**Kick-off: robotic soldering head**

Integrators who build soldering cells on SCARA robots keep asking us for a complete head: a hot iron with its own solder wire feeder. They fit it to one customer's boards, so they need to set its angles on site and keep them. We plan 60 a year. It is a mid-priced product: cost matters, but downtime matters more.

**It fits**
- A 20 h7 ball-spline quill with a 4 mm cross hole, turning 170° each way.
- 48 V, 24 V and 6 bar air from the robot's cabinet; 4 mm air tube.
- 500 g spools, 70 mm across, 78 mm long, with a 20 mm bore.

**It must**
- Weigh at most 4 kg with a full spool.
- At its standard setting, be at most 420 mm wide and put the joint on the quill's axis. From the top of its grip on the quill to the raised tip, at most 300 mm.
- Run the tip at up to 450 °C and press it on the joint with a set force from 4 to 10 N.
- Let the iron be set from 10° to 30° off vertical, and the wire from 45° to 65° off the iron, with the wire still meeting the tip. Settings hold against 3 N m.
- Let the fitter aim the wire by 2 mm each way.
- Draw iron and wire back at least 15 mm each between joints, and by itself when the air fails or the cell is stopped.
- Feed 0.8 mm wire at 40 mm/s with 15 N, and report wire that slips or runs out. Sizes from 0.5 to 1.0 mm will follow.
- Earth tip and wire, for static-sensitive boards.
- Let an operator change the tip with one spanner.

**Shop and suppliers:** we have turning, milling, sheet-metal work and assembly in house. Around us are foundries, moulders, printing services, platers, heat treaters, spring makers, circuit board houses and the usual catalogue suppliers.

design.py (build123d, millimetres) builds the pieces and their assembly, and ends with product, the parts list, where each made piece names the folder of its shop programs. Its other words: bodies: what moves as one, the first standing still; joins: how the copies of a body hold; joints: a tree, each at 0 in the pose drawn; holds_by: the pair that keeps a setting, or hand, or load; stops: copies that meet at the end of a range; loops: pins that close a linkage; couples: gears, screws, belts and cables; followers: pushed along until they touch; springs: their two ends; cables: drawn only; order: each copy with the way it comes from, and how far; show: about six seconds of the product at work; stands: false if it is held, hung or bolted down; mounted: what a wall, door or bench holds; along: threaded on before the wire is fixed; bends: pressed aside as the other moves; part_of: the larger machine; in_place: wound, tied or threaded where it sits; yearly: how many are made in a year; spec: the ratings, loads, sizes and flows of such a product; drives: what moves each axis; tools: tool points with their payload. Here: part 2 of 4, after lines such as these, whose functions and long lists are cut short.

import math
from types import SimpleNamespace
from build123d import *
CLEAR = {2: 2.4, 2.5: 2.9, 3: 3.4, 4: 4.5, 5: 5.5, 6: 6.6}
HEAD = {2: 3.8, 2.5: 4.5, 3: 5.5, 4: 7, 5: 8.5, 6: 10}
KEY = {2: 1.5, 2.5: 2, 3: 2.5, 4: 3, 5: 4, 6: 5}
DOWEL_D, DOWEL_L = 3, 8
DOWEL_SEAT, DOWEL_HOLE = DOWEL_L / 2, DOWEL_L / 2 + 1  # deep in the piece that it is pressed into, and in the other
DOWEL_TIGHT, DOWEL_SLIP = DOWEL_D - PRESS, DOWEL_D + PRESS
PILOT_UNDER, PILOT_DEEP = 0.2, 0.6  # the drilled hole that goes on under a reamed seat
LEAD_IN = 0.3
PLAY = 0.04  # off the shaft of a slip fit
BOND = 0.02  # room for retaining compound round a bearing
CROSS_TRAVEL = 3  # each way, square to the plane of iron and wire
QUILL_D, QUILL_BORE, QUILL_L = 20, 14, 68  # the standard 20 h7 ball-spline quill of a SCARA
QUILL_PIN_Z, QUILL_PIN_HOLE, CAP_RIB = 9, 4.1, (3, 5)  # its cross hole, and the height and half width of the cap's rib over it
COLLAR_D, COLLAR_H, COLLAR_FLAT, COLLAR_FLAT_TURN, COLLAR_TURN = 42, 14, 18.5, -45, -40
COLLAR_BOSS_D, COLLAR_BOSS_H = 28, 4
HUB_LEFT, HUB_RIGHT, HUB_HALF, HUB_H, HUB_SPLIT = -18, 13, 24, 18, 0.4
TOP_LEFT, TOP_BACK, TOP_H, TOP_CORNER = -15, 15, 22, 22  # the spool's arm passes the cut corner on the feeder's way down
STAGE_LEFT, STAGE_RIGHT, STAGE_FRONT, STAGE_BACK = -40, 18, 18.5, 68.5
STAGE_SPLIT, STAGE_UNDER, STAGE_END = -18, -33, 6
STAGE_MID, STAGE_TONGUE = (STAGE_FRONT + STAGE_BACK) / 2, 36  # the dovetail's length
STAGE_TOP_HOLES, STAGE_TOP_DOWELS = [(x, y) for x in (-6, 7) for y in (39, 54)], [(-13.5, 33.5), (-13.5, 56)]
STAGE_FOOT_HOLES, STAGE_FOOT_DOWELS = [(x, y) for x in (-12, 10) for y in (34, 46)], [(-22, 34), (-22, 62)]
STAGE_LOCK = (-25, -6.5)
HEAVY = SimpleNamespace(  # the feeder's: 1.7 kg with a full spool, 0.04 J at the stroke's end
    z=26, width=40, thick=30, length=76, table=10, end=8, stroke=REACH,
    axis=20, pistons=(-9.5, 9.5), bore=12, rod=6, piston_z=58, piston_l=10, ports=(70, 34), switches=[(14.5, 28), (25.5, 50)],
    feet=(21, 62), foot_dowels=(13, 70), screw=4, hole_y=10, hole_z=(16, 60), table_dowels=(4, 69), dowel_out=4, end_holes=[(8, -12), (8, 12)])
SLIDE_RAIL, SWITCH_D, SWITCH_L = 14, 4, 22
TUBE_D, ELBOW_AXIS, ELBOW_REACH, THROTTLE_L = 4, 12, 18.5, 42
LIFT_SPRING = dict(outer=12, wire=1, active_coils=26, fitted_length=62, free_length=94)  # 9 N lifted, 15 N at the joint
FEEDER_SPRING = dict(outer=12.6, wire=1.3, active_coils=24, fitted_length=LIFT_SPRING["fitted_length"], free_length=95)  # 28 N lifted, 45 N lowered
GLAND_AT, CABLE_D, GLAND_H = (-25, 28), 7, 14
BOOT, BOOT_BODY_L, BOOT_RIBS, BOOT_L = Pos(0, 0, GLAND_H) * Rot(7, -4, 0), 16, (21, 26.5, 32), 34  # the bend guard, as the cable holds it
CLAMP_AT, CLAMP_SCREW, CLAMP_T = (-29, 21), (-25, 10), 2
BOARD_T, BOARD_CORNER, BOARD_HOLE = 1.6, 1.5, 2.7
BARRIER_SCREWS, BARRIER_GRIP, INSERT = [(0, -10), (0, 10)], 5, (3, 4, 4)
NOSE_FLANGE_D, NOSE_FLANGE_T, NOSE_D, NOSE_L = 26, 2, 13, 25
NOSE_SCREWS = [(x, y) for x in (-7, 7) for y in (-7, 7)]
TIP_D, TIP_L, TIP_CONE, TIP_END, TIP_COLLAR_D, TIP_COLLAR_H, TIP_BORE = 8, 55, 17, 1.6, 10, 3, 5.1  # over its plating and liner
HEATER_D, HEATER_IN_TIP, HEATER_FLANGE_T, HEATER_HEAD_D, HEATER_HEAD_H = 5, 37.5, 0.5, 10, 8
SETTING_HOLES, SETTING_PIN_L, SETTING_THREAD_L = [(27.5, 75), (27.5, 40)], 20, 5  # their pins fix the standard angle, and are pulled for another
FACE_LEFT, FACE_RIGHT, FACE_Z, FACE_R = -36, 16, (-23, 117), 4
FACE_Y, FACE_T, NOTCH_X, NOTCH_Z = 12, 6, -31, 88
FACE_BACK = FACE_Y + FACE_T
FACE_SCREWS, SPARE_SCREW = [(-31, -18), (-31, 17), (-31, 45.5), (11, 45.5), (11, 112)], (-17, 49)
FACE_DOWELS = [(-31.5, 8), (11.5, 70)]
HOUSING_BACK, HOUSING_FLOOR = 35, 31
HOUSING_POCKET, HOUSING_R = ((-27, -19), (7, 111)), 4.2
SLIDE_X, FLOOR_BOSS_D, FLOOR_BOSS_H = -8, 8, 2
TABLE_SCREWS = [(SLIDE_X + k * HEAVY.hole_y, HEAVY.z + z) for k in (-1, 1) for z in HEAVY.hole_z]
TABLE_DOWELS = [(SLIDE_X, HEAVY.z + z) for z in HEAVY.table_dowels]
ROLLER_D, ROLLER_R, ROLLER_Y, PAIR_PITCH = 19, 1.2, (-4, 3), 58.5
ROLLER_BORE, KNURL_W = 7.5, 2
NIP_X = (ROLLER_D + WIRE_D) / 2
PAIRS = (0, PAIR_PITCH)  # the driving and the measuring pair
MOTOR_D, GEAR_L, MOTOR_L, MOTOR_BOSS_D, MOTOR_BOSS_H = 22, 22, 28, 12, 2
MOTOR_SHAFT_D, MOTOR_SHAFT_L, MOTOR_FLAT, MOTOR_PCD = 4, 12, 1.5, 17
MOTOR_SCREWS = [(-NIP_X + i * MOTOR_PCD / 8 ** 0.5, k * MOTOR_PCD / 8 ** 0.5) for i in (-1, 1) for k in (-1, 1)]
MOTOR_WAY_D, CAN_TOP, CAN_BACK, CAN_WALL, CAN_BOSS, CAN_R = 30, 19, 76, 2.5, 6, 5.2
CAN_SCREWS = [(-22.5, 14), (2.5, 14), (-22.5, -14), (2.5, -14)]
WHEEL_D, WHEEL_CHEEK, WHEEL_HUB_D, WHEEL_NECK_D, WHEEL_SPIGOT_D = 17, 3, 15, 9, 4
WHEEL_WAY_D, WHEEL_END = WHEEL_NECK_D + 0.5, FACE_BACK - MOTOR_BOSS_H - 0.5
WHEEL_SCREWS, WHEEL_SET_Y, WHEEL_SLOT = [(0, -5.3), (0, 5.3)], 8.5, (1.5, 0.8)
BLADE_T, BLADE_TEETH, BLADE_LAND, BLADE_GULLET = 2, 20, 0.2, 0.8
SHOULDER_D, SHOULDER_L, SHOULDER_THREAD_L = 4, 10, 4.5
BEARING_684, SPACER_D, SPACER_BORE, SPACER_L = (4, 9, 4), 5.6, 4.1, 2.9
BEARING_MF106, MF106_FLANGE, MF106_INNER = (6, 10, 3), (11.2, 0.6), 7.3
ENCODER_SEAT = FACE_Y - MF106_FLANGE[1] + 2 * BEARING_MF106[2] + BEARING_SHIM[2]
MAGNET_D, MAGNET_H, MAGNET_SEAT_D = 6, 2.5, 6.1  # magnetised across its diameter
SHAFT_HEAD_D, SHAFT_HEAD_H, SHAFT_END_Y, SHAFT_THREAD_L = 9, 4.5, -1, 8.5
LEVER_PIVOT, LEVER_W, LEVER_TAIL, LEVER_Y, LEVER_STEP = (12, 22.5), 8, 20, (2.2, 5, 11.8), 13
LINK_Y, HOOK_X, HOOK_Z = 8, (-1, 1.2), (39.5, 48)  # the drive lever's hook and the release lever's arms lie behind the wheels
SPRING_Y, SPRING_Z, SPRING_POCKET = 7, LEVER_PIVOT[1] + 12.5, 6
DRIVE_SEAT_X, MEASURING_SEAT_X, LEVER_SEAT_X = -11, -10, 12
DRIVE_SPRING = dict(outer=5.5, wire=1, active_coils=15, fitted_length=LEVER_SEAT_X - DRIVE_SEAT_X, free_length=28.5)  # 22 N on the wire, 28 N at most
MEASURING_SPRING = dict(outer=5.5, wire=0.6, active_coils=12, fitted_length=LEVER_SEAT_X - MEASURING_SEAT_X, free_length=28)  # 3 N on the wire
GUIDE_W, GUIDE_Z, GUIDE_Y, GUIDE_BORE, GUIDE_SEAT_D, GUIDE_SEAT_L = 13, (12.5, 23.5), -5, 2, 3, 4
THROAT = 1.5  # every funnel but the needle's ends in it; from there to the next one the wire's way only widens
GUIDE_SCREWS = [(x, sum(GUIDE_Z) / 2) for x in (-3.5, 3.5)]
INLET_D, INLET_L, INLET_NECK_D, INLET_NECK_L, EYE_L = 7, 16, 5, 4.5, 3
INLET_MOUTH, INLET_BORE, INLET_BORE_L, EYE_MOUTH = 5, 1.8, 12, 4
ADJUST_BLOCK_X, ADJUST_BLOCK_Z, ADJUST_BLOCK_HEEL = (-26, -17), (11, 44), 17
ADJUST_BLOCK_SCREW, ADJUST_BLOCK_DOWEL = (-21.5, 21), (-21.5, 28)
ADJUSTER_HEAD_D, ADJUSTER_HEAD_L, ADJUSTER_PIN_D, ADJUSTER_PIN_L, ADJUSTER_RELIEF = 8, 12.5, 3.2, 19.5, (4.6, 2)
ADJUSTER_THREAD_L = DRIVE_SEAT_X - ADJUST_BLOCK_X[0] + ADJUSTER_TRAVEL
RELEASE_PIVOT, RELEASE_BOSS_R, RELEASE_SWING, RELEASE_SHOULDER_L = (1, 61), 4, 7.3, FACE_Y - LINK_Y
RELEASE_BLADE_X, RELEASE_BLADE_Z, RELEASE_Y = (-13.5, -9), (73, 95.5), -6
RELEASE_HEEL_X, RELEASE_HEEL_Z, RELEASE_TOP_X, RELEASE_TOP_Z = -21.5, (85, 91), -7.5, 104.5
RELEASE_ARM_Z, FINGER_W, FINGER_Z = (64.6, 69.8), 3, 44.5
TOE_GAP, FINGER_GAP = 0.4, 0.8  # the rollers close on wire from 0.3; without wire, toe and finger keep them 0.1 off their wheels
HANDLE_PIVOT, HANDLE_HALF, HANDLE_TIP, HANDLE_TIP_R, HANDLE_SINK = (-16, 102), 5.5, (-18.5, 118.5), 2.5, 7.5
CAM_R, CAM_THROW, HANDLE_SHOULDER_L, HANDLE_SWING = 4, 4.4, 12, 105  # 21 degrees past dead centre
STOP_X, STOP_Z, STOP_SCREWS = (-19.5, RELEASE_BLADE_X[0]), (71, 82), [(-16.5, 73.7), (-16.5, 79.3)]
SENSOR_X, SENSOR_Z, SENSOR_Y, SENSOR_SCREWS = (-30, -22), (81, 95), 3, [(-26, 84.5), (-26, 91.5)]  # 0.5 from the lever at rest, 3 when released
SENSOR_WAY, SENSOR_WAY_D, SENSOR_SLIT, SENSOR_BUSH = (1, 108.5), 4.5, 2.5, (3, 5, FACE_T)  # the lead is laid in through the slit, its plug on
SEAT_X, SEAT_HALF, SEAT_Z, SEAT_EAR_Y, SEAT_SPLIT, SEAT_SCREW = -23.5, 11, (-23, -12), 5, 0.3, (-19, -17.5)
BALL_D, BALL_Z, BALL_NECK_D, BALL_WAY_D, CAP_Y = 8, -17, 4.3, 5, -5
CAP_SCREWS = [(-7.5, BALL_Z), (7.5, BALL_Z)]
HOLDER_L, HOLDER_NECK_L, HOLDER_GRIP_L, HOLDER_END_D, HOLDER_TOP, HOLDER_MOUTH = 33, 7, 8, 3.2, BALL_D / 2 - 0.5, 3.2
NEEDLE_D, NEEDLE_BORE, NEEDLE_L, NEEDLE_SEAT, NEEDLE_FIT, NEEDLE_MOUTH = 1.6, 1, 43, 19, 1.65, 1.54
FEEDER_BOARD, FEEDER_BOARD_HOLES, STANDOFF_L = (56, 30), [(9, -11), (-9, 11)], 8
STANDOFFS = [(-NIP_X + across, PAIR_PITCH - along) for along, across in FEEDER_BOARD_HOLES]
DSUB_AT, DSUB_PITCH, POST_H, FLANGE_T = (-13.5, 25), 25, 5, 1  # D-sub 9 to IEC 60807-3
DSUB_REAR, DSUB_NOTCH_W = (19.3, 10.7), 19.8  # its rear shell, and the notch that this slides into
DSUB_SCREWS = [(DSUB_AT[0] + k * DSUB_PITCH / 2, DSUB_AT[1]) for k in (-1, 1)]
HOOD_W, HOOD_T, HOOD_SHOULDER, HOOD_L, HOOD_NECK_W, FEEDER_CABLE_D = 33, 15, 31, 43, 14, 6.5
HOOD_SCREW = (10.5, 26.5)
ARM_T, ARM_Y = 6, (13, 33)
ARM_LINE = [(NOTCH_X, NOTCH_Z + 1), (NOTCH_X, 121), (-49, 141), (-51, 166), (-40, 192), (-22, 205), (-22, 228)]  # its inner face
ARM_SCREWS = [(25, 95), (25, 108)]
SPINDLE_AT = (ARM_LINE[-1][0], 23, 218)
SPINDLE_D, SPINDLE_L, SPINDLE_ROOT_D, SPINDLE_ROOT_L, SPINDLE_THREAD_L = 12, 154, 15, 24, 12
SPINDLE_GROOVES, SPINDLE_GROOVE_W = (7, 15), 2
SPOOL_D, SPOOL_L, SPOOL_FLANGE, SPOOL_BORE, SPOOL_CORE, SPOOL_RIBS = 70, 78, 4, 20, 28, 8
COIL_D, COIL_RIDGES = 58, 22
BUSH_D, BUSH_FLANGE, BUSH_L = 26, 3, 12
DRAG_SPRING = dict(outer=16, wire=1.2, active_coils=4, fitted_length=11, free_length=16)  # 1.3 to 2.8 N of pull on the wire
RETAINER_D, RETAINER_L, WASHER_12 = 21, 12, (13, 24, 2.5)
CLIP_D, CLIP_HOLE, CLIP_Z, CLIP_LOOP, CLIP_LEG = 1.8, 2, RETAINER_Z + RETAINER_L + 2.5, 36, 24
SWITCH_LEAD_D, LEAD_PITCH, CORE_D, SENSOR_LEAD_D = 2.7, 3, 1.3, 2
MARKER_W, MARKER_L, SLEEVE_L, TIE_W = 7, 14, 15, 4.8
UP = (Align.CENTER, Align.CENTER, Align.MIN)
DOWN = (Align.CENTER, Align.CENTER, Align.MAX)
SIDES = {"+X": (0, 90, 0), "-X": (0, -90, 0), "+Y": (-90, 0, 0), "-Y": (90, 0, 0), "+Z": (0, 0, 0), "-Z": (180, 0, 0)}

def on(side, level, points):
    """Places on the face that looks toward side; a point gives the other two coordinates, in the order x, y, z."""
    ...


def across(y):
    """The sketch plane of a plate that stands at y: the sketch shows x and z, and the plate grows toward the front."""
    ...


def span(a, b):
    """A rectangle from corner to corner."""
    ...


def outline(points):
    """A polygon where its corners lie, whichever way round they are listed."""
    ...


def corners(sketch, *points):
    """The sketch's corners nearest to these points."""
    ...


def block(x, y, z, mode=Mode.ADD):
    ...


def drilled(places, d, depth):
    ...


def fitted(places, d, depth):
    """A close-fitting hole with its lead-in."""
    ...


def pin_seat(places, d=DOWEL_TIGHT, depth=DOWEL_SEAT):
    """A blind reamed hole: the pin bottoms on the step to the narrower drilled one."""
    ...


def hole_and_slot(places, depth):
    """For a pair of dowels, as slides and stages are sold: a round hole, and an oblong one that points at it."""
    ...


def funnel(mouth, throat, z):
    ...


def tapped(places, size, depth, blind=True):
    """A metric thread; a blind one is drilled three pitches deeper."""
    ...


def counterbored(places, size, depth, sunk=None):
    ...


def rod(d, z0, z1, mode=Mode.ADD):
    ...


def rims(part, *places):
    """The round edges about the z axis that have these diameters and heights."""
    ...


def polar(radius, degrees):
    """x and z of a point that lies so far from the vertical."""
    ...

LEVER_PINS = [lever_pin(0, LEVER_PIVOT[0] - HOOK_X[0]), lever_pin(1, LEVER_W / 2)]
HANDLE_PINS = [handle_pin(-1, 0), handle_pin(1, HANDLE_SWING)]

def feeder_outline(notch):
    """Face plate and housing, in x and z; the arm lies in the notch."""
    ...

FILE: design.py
def make_face_plate():
    """Carries the whole wire drive."""
    front, back = lambda points: on("-Y", FACE_Y, points), lambda points: on("+Y", FACE_BACK, points)
    with BuildPart() as plate:
        with BuildSketch(across(FACE_BACK)):
            add(feeder_outline(NOTCH_X + 0.5))  # the arm seats on the housing alone
            with Locations(SENSOR_WAY):
                Circle(SENSOR_WAY_D / 2, mode=Mode.SUBTRACT)
                Rectangle(SENSOR_SLIT, FACE_Z[1], align=(Align.CENTER, Align.MIN), mode=Mode.SUBTRACT)
        extrude(amount=FACE_T)
        counterbored(front(FACE_SCREWS), 3, FACE_T)
        fitted(back(FACE_DOWELS), DOWEL_SLIP, FACE_T)
        fitted(front([ADJUST_BLOCK_DOWEL]), DOWEL_SLIP, FACE_T)
        pin_seat(front(LEVER_PINS + HANDLE_PINS))
        drilled(front([(-NIP_X, 0)]), WHEEL_WAY_D, FACE_T)
        fitted(back([(-NIP_X, 0)]), MOTOR_BOSS_D, MOTOR_BOSS_H + 0.2)  # the gearhead's pilot
        counterbored(front(MOTOR_SCREWS), 2.5, FACE_T)
        for side in (front, back):
            fitted(side([(-NIP_X, PAIR_PITCH)]), BEARING_MF106[1] + BOND, FACE_T)
        pivots = [(LEVER_PIVOT[0], LEVER_PIVOT[1] + z) for z in PAIRS] + [RELEASE_PIVOT, HANDLE_PIVOT]
        tapped(front(pivots + CAP_SCREWS + [SEAT_SCREW, ADJUST_BLOCK_SCREW, SPARE_SCREW]), 3, FACE_T, blind=False)
        tapped(front(STANDOFFS + SENSOR_SCREWS), 2.5, FACE_T, blind=False)
        drilled(front([(x, z + pair) for x, z in GUIDE_SCREWS for pair in PAIRS] + STOP_SCREWS), CLEAR[2.5], FACE_T)
    return plate.part


def make_feeder_housing():
    """The socket's notch is open toward the face plate: the socket comes in and goes out with the wire drive, plugged."""
    with BuildPart() as housing:
        with BuildSketch(across(HOUSING_BACK)):
            add(feeder_outline(NOTCH_X))
        extrude(amount=HOUSING_BACK - FACE_BACK)
        with BuildSketch(across(HOUSING_FLOOR)):
            Polygon(*span(*HOUSING_POCKET), align=None)
            for y, z in ARM_SCREWS:
                with Locations((NOTCH_X, z)):
                    SlotCenterToCenter(8, 9, mode=Mode.SUBTRACT)
            with Locations((DSUB_AT[0], FACE_Z[1])):
                Rectangle(DSUB_NOTCH_W, 2 * (FACE_Z[1] - ARM_SCREWS[0][1]))
            offset(amount=-HOUSING_R)
            offset(amount=HOUSING_R)
            with Locations(*TABLE_DOWELS):
                Circle(FLOOR_BOSS_D / 2, mode=Mode.SUBTRACT)
        extrude(amount=HOUSING_FLOOR - FACE_BACK, mode=Mode.SUBTRACT)
        drilled(on("-Y", FACE_BACK, TABLE_DOWELS), FLOOR_BOSS_D, HOUSING_FLOOR - FACE_BACK - FLOOR_BOSS_H)
        floor = lambda points: on("-Y", HOUSING_FLOOR, points)
        wall = HOUSING_BACK - HOUSING_FLOOR
        drilled(floor([(-NIP_X, 0)]), MOTOR_WAY_D, wall)
        drilled(floor(CAN_SCREWS), CLEAR[3], wall)
        drilled(floor(TABLE_SCREWS), CLEAR[HEAVY.screw], wall)
        pin_seat(on("+Y", HOUSING_BACK, TABLE_DOWELS))
        tapped(on("-Y", FACE_BACK, FACE_SCREWS), 3, 6.5)
        pin_seat(on("-Y", FACE_BACK, FACE_DOWELS))
        tapped(on("-X", NOTCH_X, ARM_SCREWS), 4, 14, blind=False)
        tapped(on("+Z", FACE_Z[1], DSUB_SCREWS), 3, 9, blind=False)
    return housing.part


def make_motor_cover():
    with BuildPart() as cover:
        with BuildSketch(across(CAN_BACK)) as face:
            Polygon(*span((FACE_LEFT, FACE_Z[0]), (FACE_RIGHT, CAN_TOP)), align=None)
            fillet(face.vertices(), FACE_R)
        extrude(amount=CAN_BACK - HOUSING_BACK)
        with BuildSketch(across(CAN_BACK - CAN_WALL)):
            Polygon(*span((FACE_LEFT + CAN_WALL, FACE_Z[0] + CAN_WALL), (FACE_RIGHT - CAN_WALL, CAN_TOP - CAN_WALL)), align=None)
            with Locations(*[(x, z + math.copysign(CAN_BOSS, z)) for x, z in CAN_SCREWS]):
                SlotCenterToCenter(2 * CAN_BOSS, CAN_BOSS, rotation=90, mode=Mode.SUBTRACT)
            offset(amount=-CAN_R)
            offset(amount=CAN_R)
        extrude(amount=CAN_BACK - HOUSING_BACK, mode=Mode.SUBTRACT)
        tapped(on("-Y", HOUSING_BACK, CAN_SCREWS), 3, 7.5)
    return cover.part


def make_drive_hub():
    """The wheels are drawn along z, which is the feeder's y; z = 0 is the wire's plane."""
    back, shaft, end = BLADE_T / 2, FACE_BACK - MOTOR_SHAFT_L, WHEEL_END
    with BuildPart() as hub:
        rod(WHEEL_SPIGOT_D - PLAY, ROLLER_Y[0] + WHEEL_SLOT[1] + 0.2, back)
        rod(WHEEL_D, back, back + WHEEL_CHEEK)
        rod(WHEEL_HUB_D, back + WHEEL_CHEEK, FACE_Y - 0.5)
        rod(WHEEL_NECK_D, FACE_Y - 0.5, end)
        rod(MOTOR_SHAFT_D, shaft - 1, end, Mode.SUBTRACT)
        chamfer(rims(hub, (WHEEL_SPIGOT_D - PLAY, ROLLER_Y[0] + WHEEL_SLOT[1] + 0.2), (WHEEL_NECK_D, end), (MOTOR_SHAFT_D, end)), LEAD_IN)
        tapped(on("-Z", back, WHEEL_SCREWS), 2, 4.5)
        tapped(on("+X", WHEEL_D / 2, [(0, WHEEL_SET_Y)]), 3, WHEEL_D / 2, blind=False)
    return hub.part


def make_drive_blade():
    """Its teeth bite about 0.1 into the wire, and push it with 15 N or more."""
    land, gullet, step = math.degrees(BLADE_LAND / ROLLER_D), math.degrees(BLADE_GULLET / WHEEL_D), 360 / BLADE_TEETH
    tooth = [(ROLLER_D / 2, -land), (ROLLER_D / 2, land), (WHEEL_D / 2 - 0.2, step / 2 - gullet), (WHEEL_D / 2 - 0.2, step / 2 + gullet)]
    with BuildPart() as blade:
        with BuildSketch(Plane.XY.offset(-BLADE_T / 2)):
            Polygon(*outline([polar(r, k * step + a) for k in range(BLADE_TEETH) for r, a in tooth]), align=None)
        extrude(amount=BLADE_T)
        drilled(on("+Z", BLADE_T / 2, [(0, 0)]), WHEEL_SPIGOT_D + 0.2, BLADE_T)
        drilled(on("+Z", BLADE_T / 2, WHEEL_SCREWS), CLEAR[2], BLADE_T)
    return blade.part


def make_drive_cap():
    front, back = ROLLER_Y[0], -BLADE_T / 2
    with BuildPart() as cap:
        rod(WHEEL_D, front, back)
        chamfer(rims(cap, (WHEEL_D, front)), 0.6)
        rod(WHEEL_SPIGOT_D, front, back, Mode.SUBTRACT)
        drilled(on("-Z", front, WHEEL_SCREWS), CLEAR[2], back - front)
        block((-WHEEL_D, WHEEL_D), (-WHEEL_SLOT[0] / 2, WHEEL_SLOT[0] / 2), (front, front + WHEEL_SLOT[1]), Mode.SUBTRACT)
    return cap.part


def make_roller():
    (front, back), (_, outer, width) = ROLLER_Y, BEARING_684
    with BuildPart() as roller:
        rod(ROLLER_D, front, back)
        rod(ROLLER_BORE, front, back, Mode.SUBTRACT)
        rod(outer + BOND, -width / 2, back, Mode.SUBTRACT)
        fillet(rims(roller, (ROLLER_D, front), (ROLLER_D, back)), ROLLER_R)
        chamfer(rims(roller, (outer + BOND, back)), LEAD_IN)
    return roller.part


def make_roller_spacer():
    """Bears on the inner ring only."""
    with BuildPart() as spacer:
        rod(SPACER_D, 0, SPACER_L)
        rod(SPACER_BORE, 0, SPACER_L, Mode.SUBTRACT)
    return spacer.part


def make_measuring_wheel():
    """Its rim is knurled, so that the wire turns it without slip."""
    (front, back), bore = ROLLER_Y, BEARING_MF106[0]
    end = FACE_Y - MF106_FLANGE[1]
    with BuildPart() as wheel:
        rod(ROLLER_D, front, back)
        rod(SHAFT_HEAD_D, back, end - 0.5)
        rod(MF106_INNER + 0.3, end - 0.5, end)
        rod(CLEAR[4], front, end, Mode.SUBTRACT)
        rod(bore, SHAFT_END_Y - 0.5, end, Mode.SUBTRACT)
        fillet(rims(wheel, (ROLLER_D, front), (ROLLER_D, back)), ROLLER_R)
    return wheel.part


def make_encoder_shaft():
    """Its head holds the magnet over the encoder chip."""
    seat, d = ENCODER_SEAT, BEARING_MF106[0] - 0.01
    with BuildPart() as shaft:
        rod(d, SHAFT_END_Y, seat)
        rod(MF106_INNER, seat, seat + 0.5)
        rod(SHAFT_HEAD_D, seat + 0.5, seat + SHAFT_HEAD_H)
        chamfer(rims(shaft, (d, SHAFT_END_Y), (SHAFT_HEAD_D, seat + SHAFT_HEAD_H)), LEAD_IN)
        drilled(on("+Z", seat + SHAFT_HEAD_H, [(0, 0)]), MAGNET_SEAT_D, MAGNET_H)
        tapped(on("-Z", SHAFT_END_Y, [(0, 0)]), 4, SHAFT_THREAD_L)
    return shaft.part


def lever_body(hooked):
    """The spring pushes a lever's tail outward, and so its roller onto the wire."""
    (x, z), (front, step, back), half = LEVER_PIVOT, LEVER_Y, LEVER_W / 2
    top, (heel, tooth), (under, crest) = z + LEVER_TAIL, HOOK_X, HOOK_Z
    tail = [(tooth, top), (tooth, crest), (heel, crest), (heel, under), (x - half, under)] if hooked else [(x - half, top)]
    with BuildSketch(across(back), mode=Mode.PRIVATE) as face:
        Polygon((NIP_X - half, -half), (NIP_X + half, -half), (x + half, half), (x + half, top), *tail, (x - half, half + 2), (NIP_X - half, 2), align=None)
        fillet(corners(face, (NIP_X - half, -half), (NIP_X + half, -half)), 3)
        fillet(corners(face, (x - half, half + 2)), 5)
        if hooked:
            fillet(corners(face, (tooth, top), (x - half, under)), 3.1)
    extrude(face.sketch, amount=back - front)
    block((0, 2 * x), (front, step), (-half, LEVER_STEP), Mode.SUBTRACT)
    fitted(on("-Y", front, [LEVER_PIVOT]), SHOULDER_D, back - front)
    tapped(on("-Y", step, [(NIP_X, 0)]), 3, back - step, blind=False)
    drilled(on("-X", 0, [(SPRING_Y, SPRING_Z)]), SPRING_POCKET, LEVER_SEAT_X)


def make_roller_lever():
    with BuildPart() as lever:
        lever_body(hooked=False)
    return lever.part


def make_drive_lever():
    """The release lever's finger draws it open by its hook."""
    with BuildPart() as lever:
        lever_body(hooked=True)
        block((HOOK_X[0], LEVER_PIVOT[0] - LEVER_W / 2), (LEVER_Y[0], LINK_Y), (LEVER_PIVOT[1], HOOK_Z[1]), Mode.SUBTRACT)
    return lever.part


def make_release_lever():
    """A rocker. When the handle's cam pushes its top over, its toe opens the measuring pair and its finger the driving pair,
    each to 1.4 mm or more; the measuring spring brings it back."""
    (x, z), back, (left, right), (arm_low, arm_high) = RELEASE_PIVOT, LEVER_Y[2], RELEASE_BLADE_X, RELEASE_ARM_Z
    (heel_low, heel_high), pad, boss = RELEASE_HEEL_Z, HANDLE_PIVOT[0] + CAM_R, x - RELEASE_BOSS_R
    toe, finger = LEVER_PIVOT[0] - LEVER_W / 2 - TOE_GAP, HOOK_X[1] + FINGER_GAP
    outer = finger + FINGER_W
    hollows = [(outer, arm_low - 1), (right, arm_high), (right, heel_low + 2), (pad, heel_high), (left, heel_low), (boss, arm_low), (finger, z - 6)]
    with BuildPart() as lever:
        with BuildSketch(across(back)) as face:
            Polygon((finger, FINGER_Z), (outer, FINGER_Z), hollows[0], (toe, arm_high - 3), (toe, arm_high), hollows[1], hollows[2],
                    (RELEASE_TOP_X, heel_high - 1), (RELEASE_TOP_X, RELEASE_TOP_Z), (pad, RELEASE_TOP_Z), hollows[3], (RELEASE_HEEL_X, heel_high),
                    (RELEASE_HEEL_X, heel_low), hollows[4], (left, arm_low), hollows[5], (boss, z - 2.5), hollows[6], align=None)
            fillet(corners(face, *hollows), 3.1)
            fillet(corners(face, (finger, FINGER_Z), (outer, FINGER_Z), (toe, arm_high), (toe, arm_high - 3), (boss, z - 2.5), (left, arm_low),
                           (pad, RELEASE_TOP_Z), (RELEASE_TOP_X, RELEASE_TOP_Z)), 1.2)
        extrude(amount=back - RELEASE_Y)
        block((left, toe), (RELEASE_Y, LINK_Y), (FINGER_Z, RELEASE_BLADE_Z[0]), Mode.SUBTRACT)  # the arms pass behind the wheels
        block((left, toe), (RELEASE_Y, LEVER_Y[0] + 0.5), (RELEASE_BLADE_Z[1], RELEASE_TOP_Z), Mode.SUBTRACT)  # and the top behind the handle
        fitted(on("-Y", LINK_Y, [RELEASE_PIVOT]), SHOULDER_D, back - LINK_Y)
        drilled(on("+X", RELEASE_TOP_X, [(SPRING_Y, SPRING_Z + PAIR_PITCH)]), SPRING_POCKET, RELEASE_TOP_X - MEASURING_SEAT_X)
    return lever.part


def make_release_handle():
    """Thrown outward with under 10 N, its cam passes dead centre, and both pairs stay open for threading."""
    (x, z), (front, _, back) = HANDLE_PIVOT, LEVER_Y
    with BuildPart() as handle:
        with BuildSketch(across(front)):
            with Locations(HANDLE_PIVOT):
                Circle(HANDLE_HALF)
            (tip_x, tip_z), length = HANDLE_TIP, math.dist(HANDLE_TIP, HANDLE_PIVOT)
            lean, taper = math.degrees(math.atan2(tip_x - x, tip_z - z)), math.degrees(math.acos((HANDLE_HALF - HANDLE_TIP_R) / length))
            with Locations(HANDLE_TIP):
                Circle(HANDLE_TIP_R)
            flanks = [(cx + dx, cz + dz) for (cx, cz), r, side in ((HANDLE_PIVOT, HANDLE_HALF, 1), (HANDLE_TIP, HANDLE_TIP_R, 1), (HANDLE_TIP, HANDLE_TIP_R, -1), (HANDLE_PIVOT, HANDLE_HALF, -1))
                      for dx, dz in [polar(r, lean + side * taper)]]
            Polygon(*outline(flanks), align=None)
        extrude(amount=front - RELEASE_Y)
        with BuildSketch(across(back)):  # the cam
            with Locations((x, z - CAM_THROW / 2)):
                SlotCenterToCenter(CAM_THROW, 2 * CAM_R, rotation=90)
        extrude(amount=back - front)
        drilled(on("-Y", RELEASE_Y, [HANDLE_PIVOT]), SHOULDER_D, back - RELEASE_Y)
        drilled(on("-Y", RELEASE_Y, [HANDLE_PIVOT]), HANDLE_SINK, back - RELEASE_Y - HANDLE_SHOULDER_L + 0.4)
    return handle.part


def make_lever_stop():
    with BuildPart() as stop:
        block(STOP_X, (0, FACE_Y), STOP_Z)
        tapped(on("+Y", FACE_Y, STOP_SCREWS), 2.5, 5)
    return stop.part


def make_guide_block():
    with BuildPart() as guide:
        block((-GUIDE_W / 2, GUIDE_W / 2), (GUIDE_Y, FACE_Y), GUIDE_Z)
        fillet(guide.edges().filter_by(Axis.Y), 1)
        mouth = on("+Z", GUIDE_Z[1], [(0, 0)])
        drilled(mouth, GUIDE_BORE, GUIDE_Z[1] - GUIDE_Z[0])
        fitted(mouth, GUIDE_SEAT_D, GUIDE_SEAT_L + PILOT_DEEP)
        tapped(on("+Y", FACE_Y, GUIDE_SCREWS), 2.5, 5)
    return guide.part


def make_inlet_guide():
    top = INLET_NECK_L + INLET_L
    with BuildPart() as inlet:
        rod(GUIDE_SEAT_D + 0.02, -GUIDE_SEAT_L, 0)
        rod(INLET_NECK_D, 0, INLET_NECK_L)
        rod(INLET_D, INLET_NECK_L, top)
        chamfer(rims(inlet, (INLET_D, top), (INLET_D, INLET_NECK_L)), 0.8)
        chamfer(rims(inlet, (GUIDE_SEAT_D + 0.02, -GUIDE_SEAT_L)), LEAD_IN)
        rod(THROAT, -GUIDE_SEAT_L, top, Mode.SUBTRACT)
        rod(INLET_BORE, -GUIDE_SEAT_L, INLET_BORE_L - GUIDE_SEAT_L, Mode.SUBTRACT)
        funnel(INLET_MOUTH, THROAT, top)
    return inlet.part


def make_guide_eye():
    with BuildPart() as eye:
        rod(GUIDE_SEAT_D + 0.02, -GUIDE_SEAT_L, 0)
        rod(INLET_NECK_D, 0, EYE_L)
        rod(THROAT, -GUIDE_SEAT_L, EYE_L, Mode.SUBTRACT)
        chamfer(rims(eye, (GUIDE_SEAT_D + 0.02, -GUIDE_SEAT_L), (INLET_NECK_D, EYE_L)), LEAD_IN)
        funnel(EYE_MOUTH, THROAT, EYE_L)
    return eye.part


def make_adjuster_block():
    (left, right), (low, high) = ADJUST_BLOCK_X, ADJUST_BLOCK_Z
    with BuildPart() as holder:
        with BuildSketch(across(FACE_Y)):
            Polygon((left, low), (left + 1.5, low), (right, ADJUST_BLOCK_HEEL), (right, high), (left, high), align=None)
        extrude(amount=FACE_Y)
        counterbored(on("-Y", 0, [ADJUST_BLOCK_SCREW]), 3, FACE_Y)
        pin_seat(on("+Y", FACE_Y, [ADJUST_BLOCK_DOWEL]))
        tapped(on("-X", left, [(SPRING_Y, SPRING_Z)]), 6, right - left, blind=False)
    return holder.part


def make_adjuster():
    """Sets the drive roller's pressure; its pin guides the spring, which lies free in the lever until this is screwed in."""
    head = -ADJUSTER_THREAD_L
    with BuildPart() as screw:
        rod(ADJUSTER_PIN_D, 0, ADJUSTER_PIN_L)
        rod(6, head + ADJUSTER_RELIEF[1], 0)
        rod(ADJUSTER_RELIEF[0], head, head + ADJUSTER_RELIEF[1])
        rod(ADJUSTER_HEAD_D, head - ADJUSTER_HEAD_L, head)
        chamfer(rims(screw, (6, 0), (ADJUSTER_HEAD_D, head), (ADJUSTER_HEAD_D, head - ADJUSTER_HEAD_L)), 0.5)
        chamfer(rims(screw, (ADJUSTER_PIN_D, ADJUSTER_PIN_L)), LEAD_IN)
    return screw.part


def ball_socket():
    with Locations((0, 0, BALL_Z)):
        Sphere(BALL_D / 2, rotation=(90, 0, 0), mode=Mode.SUBTRACT)
    rod(BALL_WAY_D, *SEAT_Z, Mode.SUBTRACT)


def make_needle_seat():
    with BuildPart() as seat:
        block((SEAT_X, SEAT_HALF), (SEAT_EAR_Y, FACE_Y), SEAT_Z)
        block((-SEAT_HALF, SEAT_HALF), (SEAT_SPLIT, FACE_Y), SEAT_Z)
        ball_socket()
        drilled(on("-Y", SEAT_SPLIT, CAP_SCREWS), CLEAR[3], FACE_Y)
        counterbored(on("-Y", SEAT_EAR_Y, [SEAT_SCREW]), 3, FACE_Y)
    return seat.part


def make_needle_cap():
    with BuildPart() as cap:
        block((-SEAT_HALF, SEAT_HALF), (CAP_Y, -SEAT_SPLIT), SEAT_Z)
        fillet(cap.edges().filter_by(Axis.Y), 3)
        ball_socket()
        drilled(on("-Y", CAP_Y, CAP_SCREWS), CLEAR[3], -CAP_Y)
    return cap.part


def make_needle_holder():
    """Its origin is the middle of the ball. The needle butts on the end of the throat, which is narrower than the needle's mouth."""
    top, cone = HOLDER_TOP, -HOLDER_NECK_L - HOLDER_GRIP_L
    with BuildPart() as holder:
        Sphere(BALL_D / 2)
        rod(BALL_D, top, BALL_D, Mode.SUBTRACT)
        with BuildSketch(Plane.XZ):
            Polygon((0, -HOLDER_L), (HOLDER_END_D / 2, -HOLDER_L), (BALL_D / 2, cone), (BALL_D / 2, -HOLDER_NECK_L),
                    (BALL_NECK_D / 2, -HOLDER_NECK_L), (BALL_NECK_D / 2, 0), (0, 0), align=None)
        revolve(axis=Axis.Z)
        rod(THROAT, -HOLDER_L, top, Mode.SUBTRACT)
        rod(NEEDLE_FIT, -HOLDER_L, NEEDLE_SEAT - HOLDER_L, Mode.SUBTRACT)
        funnel(HOLDER_MOUTH, THROAT, top)
    return holder.part


def make_feeder_board():
    """The encoder chip lies at its middle."""
    with BuildPart() as board:
        with BuildSketch() as plan:
            Rectangle(*FEEDER_BOARD)
            chamfer(plan.vertices(), BOARD_CORNER)
        extrude(amount=BOARD_T)
        drilled(on("+Z", BOARD_T, FEEDER_BOARD_HOLES), BOARD_HOLE, BOARD_T)
    return board.part


def make_spool_arm():
    outer = [(x - ARM_T, z + dz) for (x, z), dz in zip(ARM_LINE, (0, -2.3, -2.5, 1, 3.8, 3, 0))]
    with BuildPart() as arm:
        with BuildSketch(across(ARM_Y[1])) as side:
            Polygon(*ARM_LINE, *outer[::-1], align=None)
            fillet(corners(side, *ARM_LINE[1:-1], *outer[1:-1]), 6)
        extrude(amount=ARM_Y[1] - ARM_Y[0])
        drilled(on("+X", NOTCH_X, ARM_SCREWS), CLEAR[4], ARM_T)
        drilled(on("+X", SPINDLE_AT[0], [SPINDLE_AT[1:]]), CLEAR[6], ARM_T)
    return arm.part


def make_spindle():
    """Of aluminium: it stands farthest from the slide's guide."""
    with BuildPart() as spindle:
        rod(SPINDLE_ROOT_D, 0, SPINDLE_ROOT_L)
        rod(SPINDLE_D - 0.1, SPINDLE_ROOT_L, SPINDLE_L)
        for z in SPINDLE_GROOVES:
            rod(SPINDLE_ROOT_D, z, z + SPINDLE_GROOVE_W, Mode.SUBTRACT)
            rod(SPINDLE_ROOT_D - SPINDLE_GROOVE_W, z, z + SPINDLE_GROOVE_W)
        chamfer(rims(spindle, (SPINDLE_D - 0.1, SPINDLE_L), (SPINDLE_ROOT_D, 0)), 0.8)
        tapped(on("-Z", 0, [(0, 0)]), 6, SPINDLE_THREAD_L)
        drilled(on("+X", SPINDLE_D / 2, [(0, CLIP_Z)]), CLIP_HOLE, SPINDLE_D)
    return spindle.part


def make_spool_bush():
    with BuildPart() as bush:
        rod(BUSH_D, -BUSH_FLANGE, 0)
        rod(SPOOL_BORE - 0.2, 0, BUSH_L)
        rod(SPINDLE_D + 0.1, -BUSH_FLANGE, BUSH_L, Mode.SUBTRACT)
        chamfer(rims(bush, (SPOOL_BORE - 0.2, BUSH_L), (BUSH_D, -BUSH_FLANGE), (SPINDLE_D + 0.1, BUSH_L)), 0.6)
    return bush.part


def make_retainer():
    """Sets the drag spring's force."""
    with BuildPart() as ring:
        rod(RETAINER_D, 0, RETAINER_L)
        rod(SPINDLE_D, 0, RETAINER_L, Mode.SUBTRACT)
        chamfer(ring.edges().filter_by(GeomType.CIRCLE), 0.6)
        tapped(on("+Y", RETAINER_D / 2, [(0, RETAINER_L / 2)]), 4, RETAINER_D / 2, blind=False)
    return ring.part


def make_spring(sizes):
    with BuildPart() as spring:
        rod(sizes["outer"], 0, sizes["fitted_length"])
        rod(sizes["outer"] - 2 * sizes["wire"], 0, sizes["fitted_length"], Mode.SUBTRACT)
    return spring.part


def make_lift_spring():
    return make_spring(LIFT_SPRING)


def make_feeder_spring():
    return make_spring(FEEDER_SPRING)


def make_drive_spring():
    return make_spring(DRIVE_SPRING)


def make_measuring_spring():
    return make_spring(MEASURING_SPRING)


def make_drag_spring():
    return make_spring(DRAG_SPRING)


# ---------------------------------------------------------------- Bought parts

def hexagon(flats, z0, z1, mode=Mode.ADD):
    with BuildSketch(Plane.XY.offset(z0), mode=Mode.PRIVATE) as section:
        RegularPolygon(flats / 2, 6, major_radius=False)
    extrude(section.sketch, amount=z1 - z0, mode=mode)

def make_cap_screw(size, length):
    with BuildPart() as screw:
        rod(size, -length, 0)
        rod(HEAD[size], 0, size)
        chamfer(rims(screw, (HEAD[size], size), (size, -length)), 0.1 * size)
        hexagon(KEY[size], 0.45 * size, size, Mode.SUBTRACT)
    return screw.part


def make_button_screw(size, length):
    head, high = 1.9 * size, 0.55 * size
    with BuildPart() as screw:
        with BuildSketch(Plane.XZ):
            with BuildLine():
                Polyline((0.4 * size, high), (0, high), (0, -length), (size / 2, -length), (size / 2, 0), (head / 2, 0), (head / 2, 0.2))
                RadiusArc((head / 2, 0.2), (0.4 * size, high), -size)
            make_face()
        revolve(axis=Axis.Z)
        hexagon(KEY[size] - 0.5, 0.15 * size, high, Mode.SUBTRACT)
    return screw.part


def make_set_screw(size, length):
    with BuildPart() as screw:
        rod(size, -length, 0)
        chamfer(rims(screw, (size, -length)), 0.12 * size)
        hexagon(size / 2, -size / 2, 0, Mode.SUBTRACT)
    return screw.part


def make_shoulder_screw(length=SHOULDER_L):
    with BuildPart() as screw:
        rod(3, -SHOULDER_THREAD_L, 0)
        rod(SHOULDER_D - 0.03, 0, length)
        rod(7, length, length + 3.5)
        chamfer(rims(screw, (7, length + 3.5), (3, -SHOULDER_THREAD_L)), LEAD_IN)
        hexagon(2.5, length + 1.5, length + 3.5, Mode.SUBTRACT)
    return screw.part


def make_drag_screw(shoulder, thread, thread_length):
    d, length = shoulder
    head, top = d + 4, length + 0.75 * d
    with BuildPart() as screw:
        rod(thread, -thread_length, 0)
        rod(d - 0.02, 0, length)
        rod(head, length, top)
        chamfer(rims(screw, (head, top), (thread, -thread_length)), 0.5)
        hexagon(d / 2, length + 2, top, Mode.SUBTRACT)
    return screw.part


def make_disc_spring(sizes, high):
    """As it sits, pressed; its inner rim is up."""
    bore, outside, thick = sizes
    with BuildPart() as disc:
        with BuildSketch(Plane.XZ):
            Polygon((outside / 2, 0), (outside / 2, thick), (bore / 2, high), (bore / 2, high - thick), align=None)
        revolve(axis=Axis.Z)
    return disc.part


def make_nut(size, flats, height, collar=0):
    with BuildPart() as nut:
        hexagon(flats, 0, height)
        if collar:
            rod(flats - 0.4, height, height + collar)
        rod(size, 0, height + collar, Mode.SUBTRACT)
    return nut.part


def make_ring(bore, outside, length):
    """A washer, shim, sleeve, tube or plain bearing ring."""
    with BuildPart() as ring:
        rod(outside, 0, length)
        rod(bore, 0, length, Mode.SUBTRACT)
    return ring.part


def make_pin(d, length):
    with BuildPart() as pin:
        rod(d, 0, length)
        chamfer(pin.edges().filter_by(GeomType.CIRCLE), min(0.1 * d, LEAD_IN))
    return pin.part


def make_insert():
    thread, outside, length = INSERT
    with BuildPart() as insert:
        rod(outside, -length, 0)
        rod(thread, -length, 0, Mode.SUBTRACT)
    return insert.part


def make_setting_pin():
    """z = 0 is its tapped end."""
    with BuildPart() as pin:
        rod(DOWEL_D, -SETTING_PIN_L, 0)
        chamfer(rims(pin, (DOWEL_D, -SETTING_PIN_L)), LEAD_IN)
        rod(2, -SETTING_THREAD_L, 0, Mode.SUBTRACT)
    return pin.part


def make_tip():
    """Copper under 0.3 of iron, chromed but for the tinned end; a stainless liner keeps it from scaling onto the heater."""
    collar = TIP_L - TIP_COLLAR_H
    with BuildPart() as tip:
        with BuildSketch(Plane.XZ):
            Polygon((0, 0), (TIP_END / 2, 0), (TIP_D / 2, TIP_CONE), (TIP_D / 2, collar), (TIP_COLLAR_D / 2, collar),
                    (TIP_COLLAR_D / 2, TIP_L), (0, TIP_L), align=None)
        revolve(axis=Axis.Z)
        rod(TIP_BORE, TIP_L - HEATER_IN_TIP - 1, TIP_L, Mode.SUBTRACT)
        chamfer(rims(tip, (TIP_BORE, TIP_L), (TIP_COLLAR_D, TIP_L)), LEAD_IN)
    return tip.part


def make_needle():
    with BuildPart() as needle:
        rod(NEEDLE_D, 0, NEEDLE_L)
        rod(NEEDLE_BORE, 0, NEEDLE_L, Mode.SUBTRACT)
        funnel(NEEDLE_MOUTH, NEEDLE_BORE, NEEDLE_L)
    return needle.part


def make_standoff(size, length, stud):
    with BuildPart() as post:
        hexagon(5, 0, length)
        rod(size, -stud, 0)
        rod(size, max(length - 6, 1), length, Mode.SUBTRACT)
    return post.part


def make_flanged_outer_ring():
    (_, outside, width), (flange, lip) = BEARING_MF106, MF106_FLANGE
    with BuildPart() as ring:
        rod(outside, 0, width)
        rod(flange, 0, lip)
        rod(MF106_INNER + 0.05, 0, width, Mode.SUBTRACT)
        for z in (0, width - 0.2):  # the shields lie below the faces
            rod(outside - 1.2, z, z + 0.2, Mode.SUBTRACT)
    return ring.part


def make_outer_ring():
    _, outside, width = BEARING_684
    with BuildPart() as ring:
        rod(outside, 0, width)
        rod(5.65, 0, width, Mode.SUBTRACT)
        for z in (0, width - 0.3):
            rod(outside - 1.4, z, z + 0.3, Mode.SUBTRACT)
    return ring.part


def make_quill():
    with BuildPart() as quill:
        rod(QUILL_D - 0.02, 0, QUILL_L)
        chamfer(rims(quill, (QUILL_D - 0.02, 0)), 1)
        rod(QUILL_BORE, 0, QUILL_L, Mode.SUBTRACT)
        drilled(on("+X", QUILL_D / 2, [(0, QUILL_PIN_Z)]), QUILL_PIN_HOLE, QUILL_D / 2)
        with Locations((0, 0, HUB_H + COLLAR_BOSS_H + COLLAR_H)):
            with PolarLocations(QUILL_D / 2 + 0.4, 4, 5):  # ball tracks of the spline
                Cylinder(1.6, QUILL_L, align=UP, mode=Mode.SUBTRACT)
    return quill.part


def stage_dovetail(gap, length, mode):
    """It runs from front to back; the ends of its way are the stops."""
    with BuildSketch(across(STAGE_MID), mode=Mode.PRIVATE) as section:
        with Locations(((STAGE_LEFT + STAGE_RIGHT) / 2, STAGE_SPLIT)):
            Polygon((-11 - gap, 0), (11 + gap, 0), (14 + gap, 5 + gap), (-14 - gap, 5 + gap), align=None)
    extrude(section.sketch, amount=length / 2, both=True, mode=mode)


def stage_half(low, high):
    """A half of the cross stage, with the seam of its side plate."""
    block((STAGE_LEFT, STAGE_RIGHT), (STAGE_FRONT, STAGE_BACK), (low, high))
    for y in (STAGE_FRONT, STAGE_BACK):
        block((STAGE_LEFT + STAGE_END, STAGE_LEFT + STAGE_END + 0.5), (y - 0.5, y + 0.5), (low, high), Mode.SUBTRACT)


def make_stage_base():
    with BuildPart() as base:
        stage_half(STAGE_SPLIT, 0)
        block((STAGE_LEFT, HUB_LEFT - 1), (STAGE_FRONT, STAGE_BACK), (-2, 0), Mode.SUBTRACT)
        block((STAGE_LEFT, TOP_LEFT - 1), (STAGE_FRONT - 3, STAGE_FRONT), (STAGE_SPLIT + 1, STAGE_SPLIT + 7))  # end plate
        stage_dovetail(0.03, STAGE_TONGUE + 2 * CROSS_TRAVEL, Mode.SUBTRACT)
        drilled(on("+Z", 0, STAGE_TOP_HOLES), 4, 8)
        hole_and_slot(on("+Z", 0, STAGE_TOP_DOWELS), DOWEL_HOLE)
        drilled(on("-Y", STAGE_FRONT, [STAGE_LOCK]), 4, 8)
        drilled(on("-X", STAGE_LEFT, [(y, -6) for y in (STAGE_MID - 12, STAGE_MID + 3, STAGE_MID + 16)]), 4, 3)
    return base.part


def make_stage_table():
    with BuildPart() as table:
        stage_half(STAGE_UNDER, STAGE_SPLIT)
        stage_dovetail(0, STAGE_TONGUE, Mode.ADD)
        drilled(on("-Z", STAGE_UNDER, STAGE_FOOT_HOLES), 4, 8)
        hole_and_slot(on("-Z", STAGE_UNDER, STAGE_FOOT_DOWELS), DOWEL_HOLE)
        drilled(on("-X", STAGE_LEFT, [(y, STAGE_UNDER + 5) for y in (STAGE_FRONT + 4, STAGE_BACK - 4)]), 5, 2)
    return table.part


def make_stage_lock():
    x, z = STAGE_LOCK
    with BuildPart() as lock:
        with BuildSketch(across(STAGE_FRONT)):
            Polygon((x - 14, z - 4.5), (x + 8, z - 4.5), (x + 8, z + 4.5), (x - 9, z + 4.5), align=None)
        extrude(amount=4)
        with BuildSketch(across(STAGE_FRONT - 4)):  # the sunk head of the lock screw
            with Locations(STAGE_LOCK):
                Circle(3.2)
                Circle(2.6, mode=Mode.SUBTRACT)
                RegularPolygon(1.25, 6, major_radius=False)
        extrude(amount=-2, mode=Mode.SUBTRACT)
        with Locations(*on("+Y", STAGE_FRONT, [STAGE_LOCK])):
            Cylinder(2, 6, align=UP)
    return lock.part


def slide_rail(size, z, gap):
    """The rail with its V tracks; the table's rollers stand in them as ribs."""
    x, half = size.table, SLIDE_RAIL / 2 + gap
    side = [(x - 3.5 - 4 * gap, half), (x - 3, half), (x - 2, half - 1), (x - 1, half), (x + 1, half)]
    with BuildSketch(Plane.XY.offset(z), mode=Mode.PRIVATE) as section:
        Polygon(*[(x, -y) for x, y in side], *side[::-1], align=None)
    return section.sketch


def switch_y(size):
    return (SWITCH_D - size.width) / 2


def slide_ports(size):
    return on("+Y", size.width / 2, [(size.axis, z) for z in size.ports])


def slide_feet(size):
    return on("+X", size.thick, [(0, z) for z in size.feet])


def slide_holes(size):
    return on("-X", 0, [(k * size.hole_y, z) for k in (-1, 1) for z in size.hole_z])


def make_slide_body(size):
    half, low = size.width / 2, size.end + 1.5
    stop, top = size.piston_z - size.stroke, size.ports[0] + 2
    with BuildPart() as body:
        block((size.table + 0.4, size.thick), (-half, half), (low, size.length))
        chamfer(body.edges().filter_by(Axis.Z), 0.5)
        extrude(slide_rail(size, low, 0), amount=size.length - low)
        pistons = [(size.axis, y) for y in size.pistons]
        drilled(on("+Z", top, pistons), size.bore, top - stop)
        drilled(on("+Z", stop, pistons), size.rod + 1, stop - size.ports[1] + 2)
        drilled(on("+Z", stop, pistons), size.rod, stop)
        drilled(slide_ports(size), 5, 4.4)
        drilled(slide_ports(size), 2, half - size.pistons[0])
        drilled(slide_feet(size), 4, 7)
        hole_and_slot(on("+X", size.thick, [(0, z) for z in size.foot_dowels]), DOWEL_SEAT + 0.5)
        drilled(on("+Z", size.length, [(x, switch_y(size)) for x, _ in size.switches]), SWITCH_D, size.length)
        for x, _ in size.switches:
            block((x - 1.5, x + 1.5), (-half, switch_y(size)), (low, size.length), Mode.SUBTRACT)
        block((size.axis - 3, size.axis + 3), (-3, 3), (size.end, low))  # bumper
    return body.part


def make_slide_table(size):
    half = size.width / 2
    with BuildPart() as table:
        block((0, size.table), (-half, half), (size.end, size.length - 1))
        extrude(slide_rail(size, size.end, 0.05), amount=size.length, mode=Mode.SUBTRACT)
        block((0, size.thick - 2), (-half, half), (0, size.end))
        block((0, size.table), (-half, 0.4 - half), (size.end, size.end + 0.4), Mode.SUBTRACT)
        with Locations(*[(size.axis, y, size.end) for y in size.pistons]):
            Cylinder((size.rod - PLAY) / 2, size.piston_z - size.end, align=UP)
        with Locations(*[(size.axis, y, size.piston_z) for y in size.pistons]):
            Cylinder((size.bore - PLAY) / 2, size.piston_l, align=UP)
        drilled(slide_holes(size), size.screw, size.table - 1)
        hole_and_slot(on("-X", 0, [(0, z) for z in size.table_dowels]), size.dowel_out + 0.5)
        drilled(on("-Z", 0, size.end_holes), 3, 5.5)
        drilled(on("-Y", -half, [(5.5, 28)]), 2, 1)
    return table.part


def make_stroke_switch():
    with BuildPart() as switch:
        rod(SWITCH_D - 0.05, 0, SWITCH_L)
        block((-1.4, 1.4), (-SWITCH_D / 2, 0), (0, SWITCH_L))
        drilled(on("-Y", -SWITCH_D / 2, [(0, 3.5)]), 2, 1)  # its own set screw
    return switch.part


def make_elbow_stud():
    with BuildPart() as stud:
        hexagon(8, 0, 4)
        rod(5, -4, 0)
        rod(4.5, 4, 8)
        rod(2.5, -4, 8, Mode.SUBTRACT)
    return stud.part


def make_elbow_body():
    """The tube goes in from +x."""
    with BuildPart() as body:
        rod(9.5, 4.1, ELBOW_AXIS)
        with Locations(Location((0, 0, ELBOW_AXIS), SIDES["+X"])):
            Sphere(4.75)
            Cylinder(4.75, ELBOW_REACH - 2.2, align=UP)
            Cylinder(3, ELBOW_REACH, align=UP)
        mouth = on("+X", ELBOW_REACH, [(0, ELBOW_AXIS)])
        with Locations(*mouth):
            Cylinder(4.3, 1.1, align=DOWN)  # release collar
        drilled(mouth, TUBE_D + 0.2, 15)
        drilled(mouth, 2.5, ELBOW_REACH)
        rod(4.5, 4, 8.05, Mode.SUBTRACT)
        rod(2.5, 4, ELBOW_AXIS, Mode.SUBTRACT)
    return body.part


def make_throttle():
    """In-line flow control valve; the tube runs along z, the needle stands toward -x."""
    half = THROTTLE_L / 2
    with BuildPart() as valve:
        rod(9.5, 2.2 - half, half - 2.2)
        rod(6, -half, half)
        for z in (-half, half - 1.1):
            rod(8.6, z, z + 1.1)
        block((-10, 0), (-4, 4), (-7, 7))
        with Locations(*on("-Y", 0, [(-8.5, -7), (-8.5, 7)])):
            Cylinder(3, 8)
            Cylinder(1.6, 8, mode=Mode.SUBTRACT)
        with Locations(*on("-X", -10, [(0, 0)])):
            Cylinder(3.2, 2.5, align=UP)
            Cylinder(1.2, 5, align=UP)
        with Locations(*on("-X", -14, [(0, 0)])):
            Cylinder(2.6, 3, align=UP)
        rod(TUBE_D + 0.1, -half, half, Mode.SUBTRACT)
    return valve.part


def make_gland():
    with BuildPart() as gland:
        rod(12, -7, 0)
        hexagon(14, 0, 3)
        rod(12, 3, 4)
        hexagon(14, 4, 10)
        rod(13, 10, GLAND_H + 1)
        with Locations(BOOT):
            Cone(6.3, 5.5, BOOT_BODY_L, align=UP)
            Cylinder(4.3, BOOT_L, align=UP)
            with Locations(*[(0, 0, z) for z in BOOT_RIBS]):
                Cylinder(5.5, 2)
            Cylinder(CABLE_D / 2 + 0.2, BOOT_L, align=UP, mode=Mode.SUBTRACT)
        rod(CABLE_D + 0.1, -7, GLAND_H + 1, Mode.SUBTRACT)
    return gland.part


def make_cable_clamp():
    with BuildPart() as clamp:
        with BuildSketch():
            with Locations(CLAMP_AT):
                Circle(5)
            with Locations(CLAMP_SCREW):
                Circle(4)
            make_hull()
        extrude(amount=CLAMP_T)
        with Locations(CLAMP_AT):
            Cylinder(5, 5, align=UP)
        drilled(on("+Z", 5, [CLAMP_AT]), CABLE_D + 0.1, 5)
        drilled(on("+Z", CLAMP_T, [CLAMP_SCREW]), CLEAR[3], CLAMP_T)
    return clamp.part


def make_lead_marker():
    with BuildPart() as marker:
        block((-MARKER_W + 2.2, 2.2), (-2, 2), (0, MARKER_L))
        fillet(marker.edges().filter_by(Axis.Z), 1.2)
        rod(SWITCH_LEAD_D + 0.1, 0, MARKER_L, Mode.SUBTRACT)
    return marker.part


def make_cable_tie():
    """It lies round the two switch leads."""
    with BuildPart() as tie:
        with BuildSketch():
            SlotCenterToCenter(LEAD_PITCH, SWITCH_LEAD_D + 2.1)
            with Locations((-1, -SWITCH_LEAD_D / 2 - 2.3)):
                RectangleRounded(5, 4, 0.8)
            SlotCenterToCenter(LEAD_PITCH, SWITCH_LEAD_D + 0.1, mode=Mode.SUBTRACT)
        extrude(amount=TIE_W / 2, both=True)
    return tie.part


def make_heater():
    """z = 0 is the underside of its flange, which the nose's screws key. Its head holds the thermal fuse and the earth lead's tag."""
    with BuildPart() as heater:
        rod(NOSE_FLANGE_D, 0, HEATER_FLANGE_T)
        rod(HEATER_HEAD_D, 0, HEATER_HEAD_H)
        rod(HEATER_D - PLAY, -NOSE_L - HEATER_IN_TIP, 0)
        chamfer(heater.edges().sort_by(Axis.Z)[0], 0.6)
        drilled(on("+Z", HEATER_FLANGE_T, NOSE_SCREWS), CLEAR[3], HEATER_FLANGE_T)
    return heater.part


def make_gearhead():
    """The shaft points to +z."""
    with BuildPart() as head:
        rod(MOTOR_D, -GEAR_L, 0)
        chamfer(head.edges().filter_by(GeomType.CIRCLE), 0.4)
        rod(MOTOR_BOSS_D - PLAY, 0, MOTOR_BOSS_H)
        chamfer(rims(head, (MOTOR_BOSS_D - PLAY, MOTOR_BOSS_H)), LEAD_IN)
        drilled(on("+Z", 0, [(x + NIP_X, z) for x, z in MOTOR_SCREWS]), 2.5, 4)
        rod(MOTOR_SHAFT_D + 0.05, -4, MOTOR_BOSS_H, Mode.SUBTRACT)
    return head.part


def make_motor():
    end = -GEAR_L - MOTOR_L
    with BuildPart() as motor:
        rod(MOTOR_D - 0.1, end, -GEAR_L)
        fillet(rims(motor, (MOTOR_D - 0.1, end)), 0.7)
        rod(7, end - 2, end)
        for x in (-7, 7):
            block((x - 0.25, x + 0.25), (-1, 1), (end - 3, end))
    return motor.part


def make_motor_shaft():
    with BuildPart() as shaft:
        rod(MOTOR_SHAFT_D - 0.02, -4, MOTOR_SHAFT_L)
        chamfer(rims(shaft, (MOTOR_SHAFT_D - 0.02, MOTOR_SHAFT_L)), 0.4)
        block((MOTOR_FLAT, MOTOR_SHAFT_D), (-2, 2), (MOTOR_SHAFT_L - 8, MOTOR_SHAFT_L), Mode.SUBTRACT)
    return shaft.part


def make_lever_sensor():
    with BuildPart() as sensor:
        block(SENSOR_X, (SENSOR_Y, FACE_Y), SENSOR_Z)
        chamfer(sensor.edges().filter_by(Axis.Y), 0.8)
        counterbored(on("-Y", SENSOR_Y, SENSOR_SCREWS), 2.5, FACE_Y, 3.5)
    return sensor.part


def d_shell(grow):
    with BuildSketch(mode=Mode.PRIVATE) as shell:
        Trapezoid(17.6 + 2 * grow, 8.3 + 2 * grow, 80)
        fillet(shell.vertices(), 2.4 + grow)
    return shell.sketch


def make_dsub_socket():
    with BuildPart() as socket:
        with BuildSketch():
            RectangleRounded(30.8, 12.5, 1)
        extrude(amount=FLANGE_T)
        extrude(d_shell(0), amount=FLANGE_T + 6)
        with BuildSketch():
            RectangleRounded(*DSUB_REAR, 2.6)
        extrude(amount=-8)
        drilled(on("+Z", FLANGE_T, [(-DSUB_PITCH / 2, 0), (DSUB_PITCH / 2, 0)]), 3.1, FLANGE_T)
    return socket.part


def make_dsub_hood():
    """z = 0 lies on the posts."""
    half, neck = HOOD_W / 2, HOOD_NECK_W / 2
    with BuildPart() as hood:
        with BuildSketch(across(HOOD_T / 2)):
            Polygon((-half, 1.2), (half, 1.2), (half, HOOD_SHOULDER - 3), (half - 1, HOOD_SHOULDER), (neck + 2, HOOD_SHOULDER), (neck, HOOD_L - 4),
                    (neck, HOOD_L), (-neck, HOOD_L), (-neck, HOOD_L - 4), (-neck - 2, HOOD_SHOULDER), (1 - half, HOOD_SHOULDER), (-half, HOOD_SHOULDER - 3), align=None)
        extrude(amount=HOOD_T)
        chamfer([e for side in (0, -1) for e in hood.faces().sort_by(Axis.Y)[side].edges()], 1)
        block((-15.4, 15.4), (-6.2, 6.2), (0, 1.2))
        extrude(d_shell(0.5), amount=0.5 - POST_H)
        extrude(Pos(0, 0, -POST_H) * d_shell(0.03), amount=6.1, mode=Mode.SUBTRACT)
        for y in (-HOOD_T / 2, HOOD_T / 2):  # grip ribs and label field
            for z in (4, 6.5, 9, 11.5):
                block((3 - half, half - 3), (y - 0.5, y + 0.5), (z, z + 1), Mode.SUBTRACT)
            with BuildSketch(across(y + 0.5)):
                with Locations((0, 18.5)):
                    SlotOverall(20, 7)
            extrude(amount=1, mode=Mode.SUBTRACT)
        with BuildSketch(across(0.2)):  # the seam of its halves
            Polygon(*span((-half, 2), (half, HOOD_SHOULDER - 3)), align=None)
            Polygon(*span((0.4 - half, 2), (half - 0.4, HOOD_SHOULDER - 3)), align=None, mode=Mode.SUBTRACT)
        extrude(amount=0.4, mode=Mode.SUBTRACT)
        with Locations(*on("-Y", -HOOD_T / 2, [HOOD_SCREW])):  # and the screw that joins them
            Cone(2.6, 1.9, 1.4, align=UP)
            with Locations((0, 0, 1.4)):
                Box(2.8, 0.7, 2, mode=Mode.SUBTRACT)
                Box(0.7, 2.8, 2, mode=Mode.SUBTRACT)
        drilled(on("+Z", HOOD_L, [(-DSUB_PITCH / 2, 0), (DSUB_PITCH / 2, 0)]), 3.2, HOOD_L)
        drilled(on("+Z", HOOD_L, [(0, 0)]), FEEDER_CABLE_D + 0.1, 15)
    return hood.part


def make_thumb_screw():
    with BuildPart() as screw:
        rod(3, -HOOD_SHOULDER - 3.2, 0)
        rod(4.5, 0, 7)
        rod(7, 7, 22)
        fillet(rims(screw, (7, 22)), 2)
        chamfer(rims(screw, (7, 7)), 1)
    return screw.part


def make_reel():
    with BuildPart() as reel:
        rod(SPOOL_CORE, 0, SPOOL_L)
        for z, way in ((0, 1), (SPOOL_L, -1)):
            rod(SPOOL_D, z, z + way * SPOOL_FLANGE)
            with BuildSketch(Plane.XY.offset(z)):  # ribbed outer face
                Circle(SPOOL_D / 2 - 2)
                Circle(SPOOL_CORE / 2 + 1, mode=Mode.SUBTRACT)
                with PolarLocations(SPOOL_D / 4, SPOOL_RIBS, 10):
                    Rectangle(SPOOL_D / 2, 1.4, mode=Mode.SUBTRACT)
            extrude(amount=way * 2, mode=Mode.SUBTRACT)
        rod(SPOOL_BORE, 0, SPOOL_L, Mode.SUBTRACT)
    return reel.part


def make_coil():
    step = (SPOOL_L - 2 * SPOOL_FLANGE) / COIL_RIDGES
    ridges = [(COIL_D / 2 - 0.3 * (k % 2 == 0), SPOOL_FLANGE + k * step / 2) for k in range(2 * COIL_RIDGES + 1)]
    with BuildPart() as coil:
        with BuildSketch(Plane.XZ):
            Polygon((SPOOL_CORE / 2, SPOOL_FLANGE), *ridges, (SPOOL_CORE / 2, SPOOL_L - SPOOL_FLANGE), align=None)
        revolve(axis=Axis.Z)
    return coil.part


def make_r_clip():
    """The straight leg lies along x, through the spindle."""
    grip, loop = (SPINDLE_D + CLIP_D) / 2, 6
    with BuildPart() as clip:
        with BuildLine() as wire:
            leg = Line((CLIP_LEG, 0), (-CLIP_LOOP, 0))
            eye = JernArc(leg @ 1, leg % 1, loop, -200)
            back = Line(eye @ 1, eye @ 1 + (eye % 1) * 20)
            bow = Spline(back @ 1, (0, grip), (10, 4), (18, 8), tangents=(back % 1, (1, 0.8)))
        with BuildSketch(Plane((CLIP_LEG, 0, 0), z_dir=(-1, 0, 0))):
            Circle(CLIP_D / 2)
        sweep(path=wire.line)
    return clip.part


# ---------------------------------------------------------------- Places

def disc_stack(frame, thick, high, nests, nest=1):
    """Places of disc springs, from the bottom up; every second nest is turned over."""
    pitch = high + (nest - 1) * thick
    return [frame * Pos(0, 0, (j + j % 2) * pitch + (i - (j % 2) * (nest - 1)) * thick) * Rot(180 * (j % 2), 0, 0)
            for j in range(nests) for i in range(nest)]
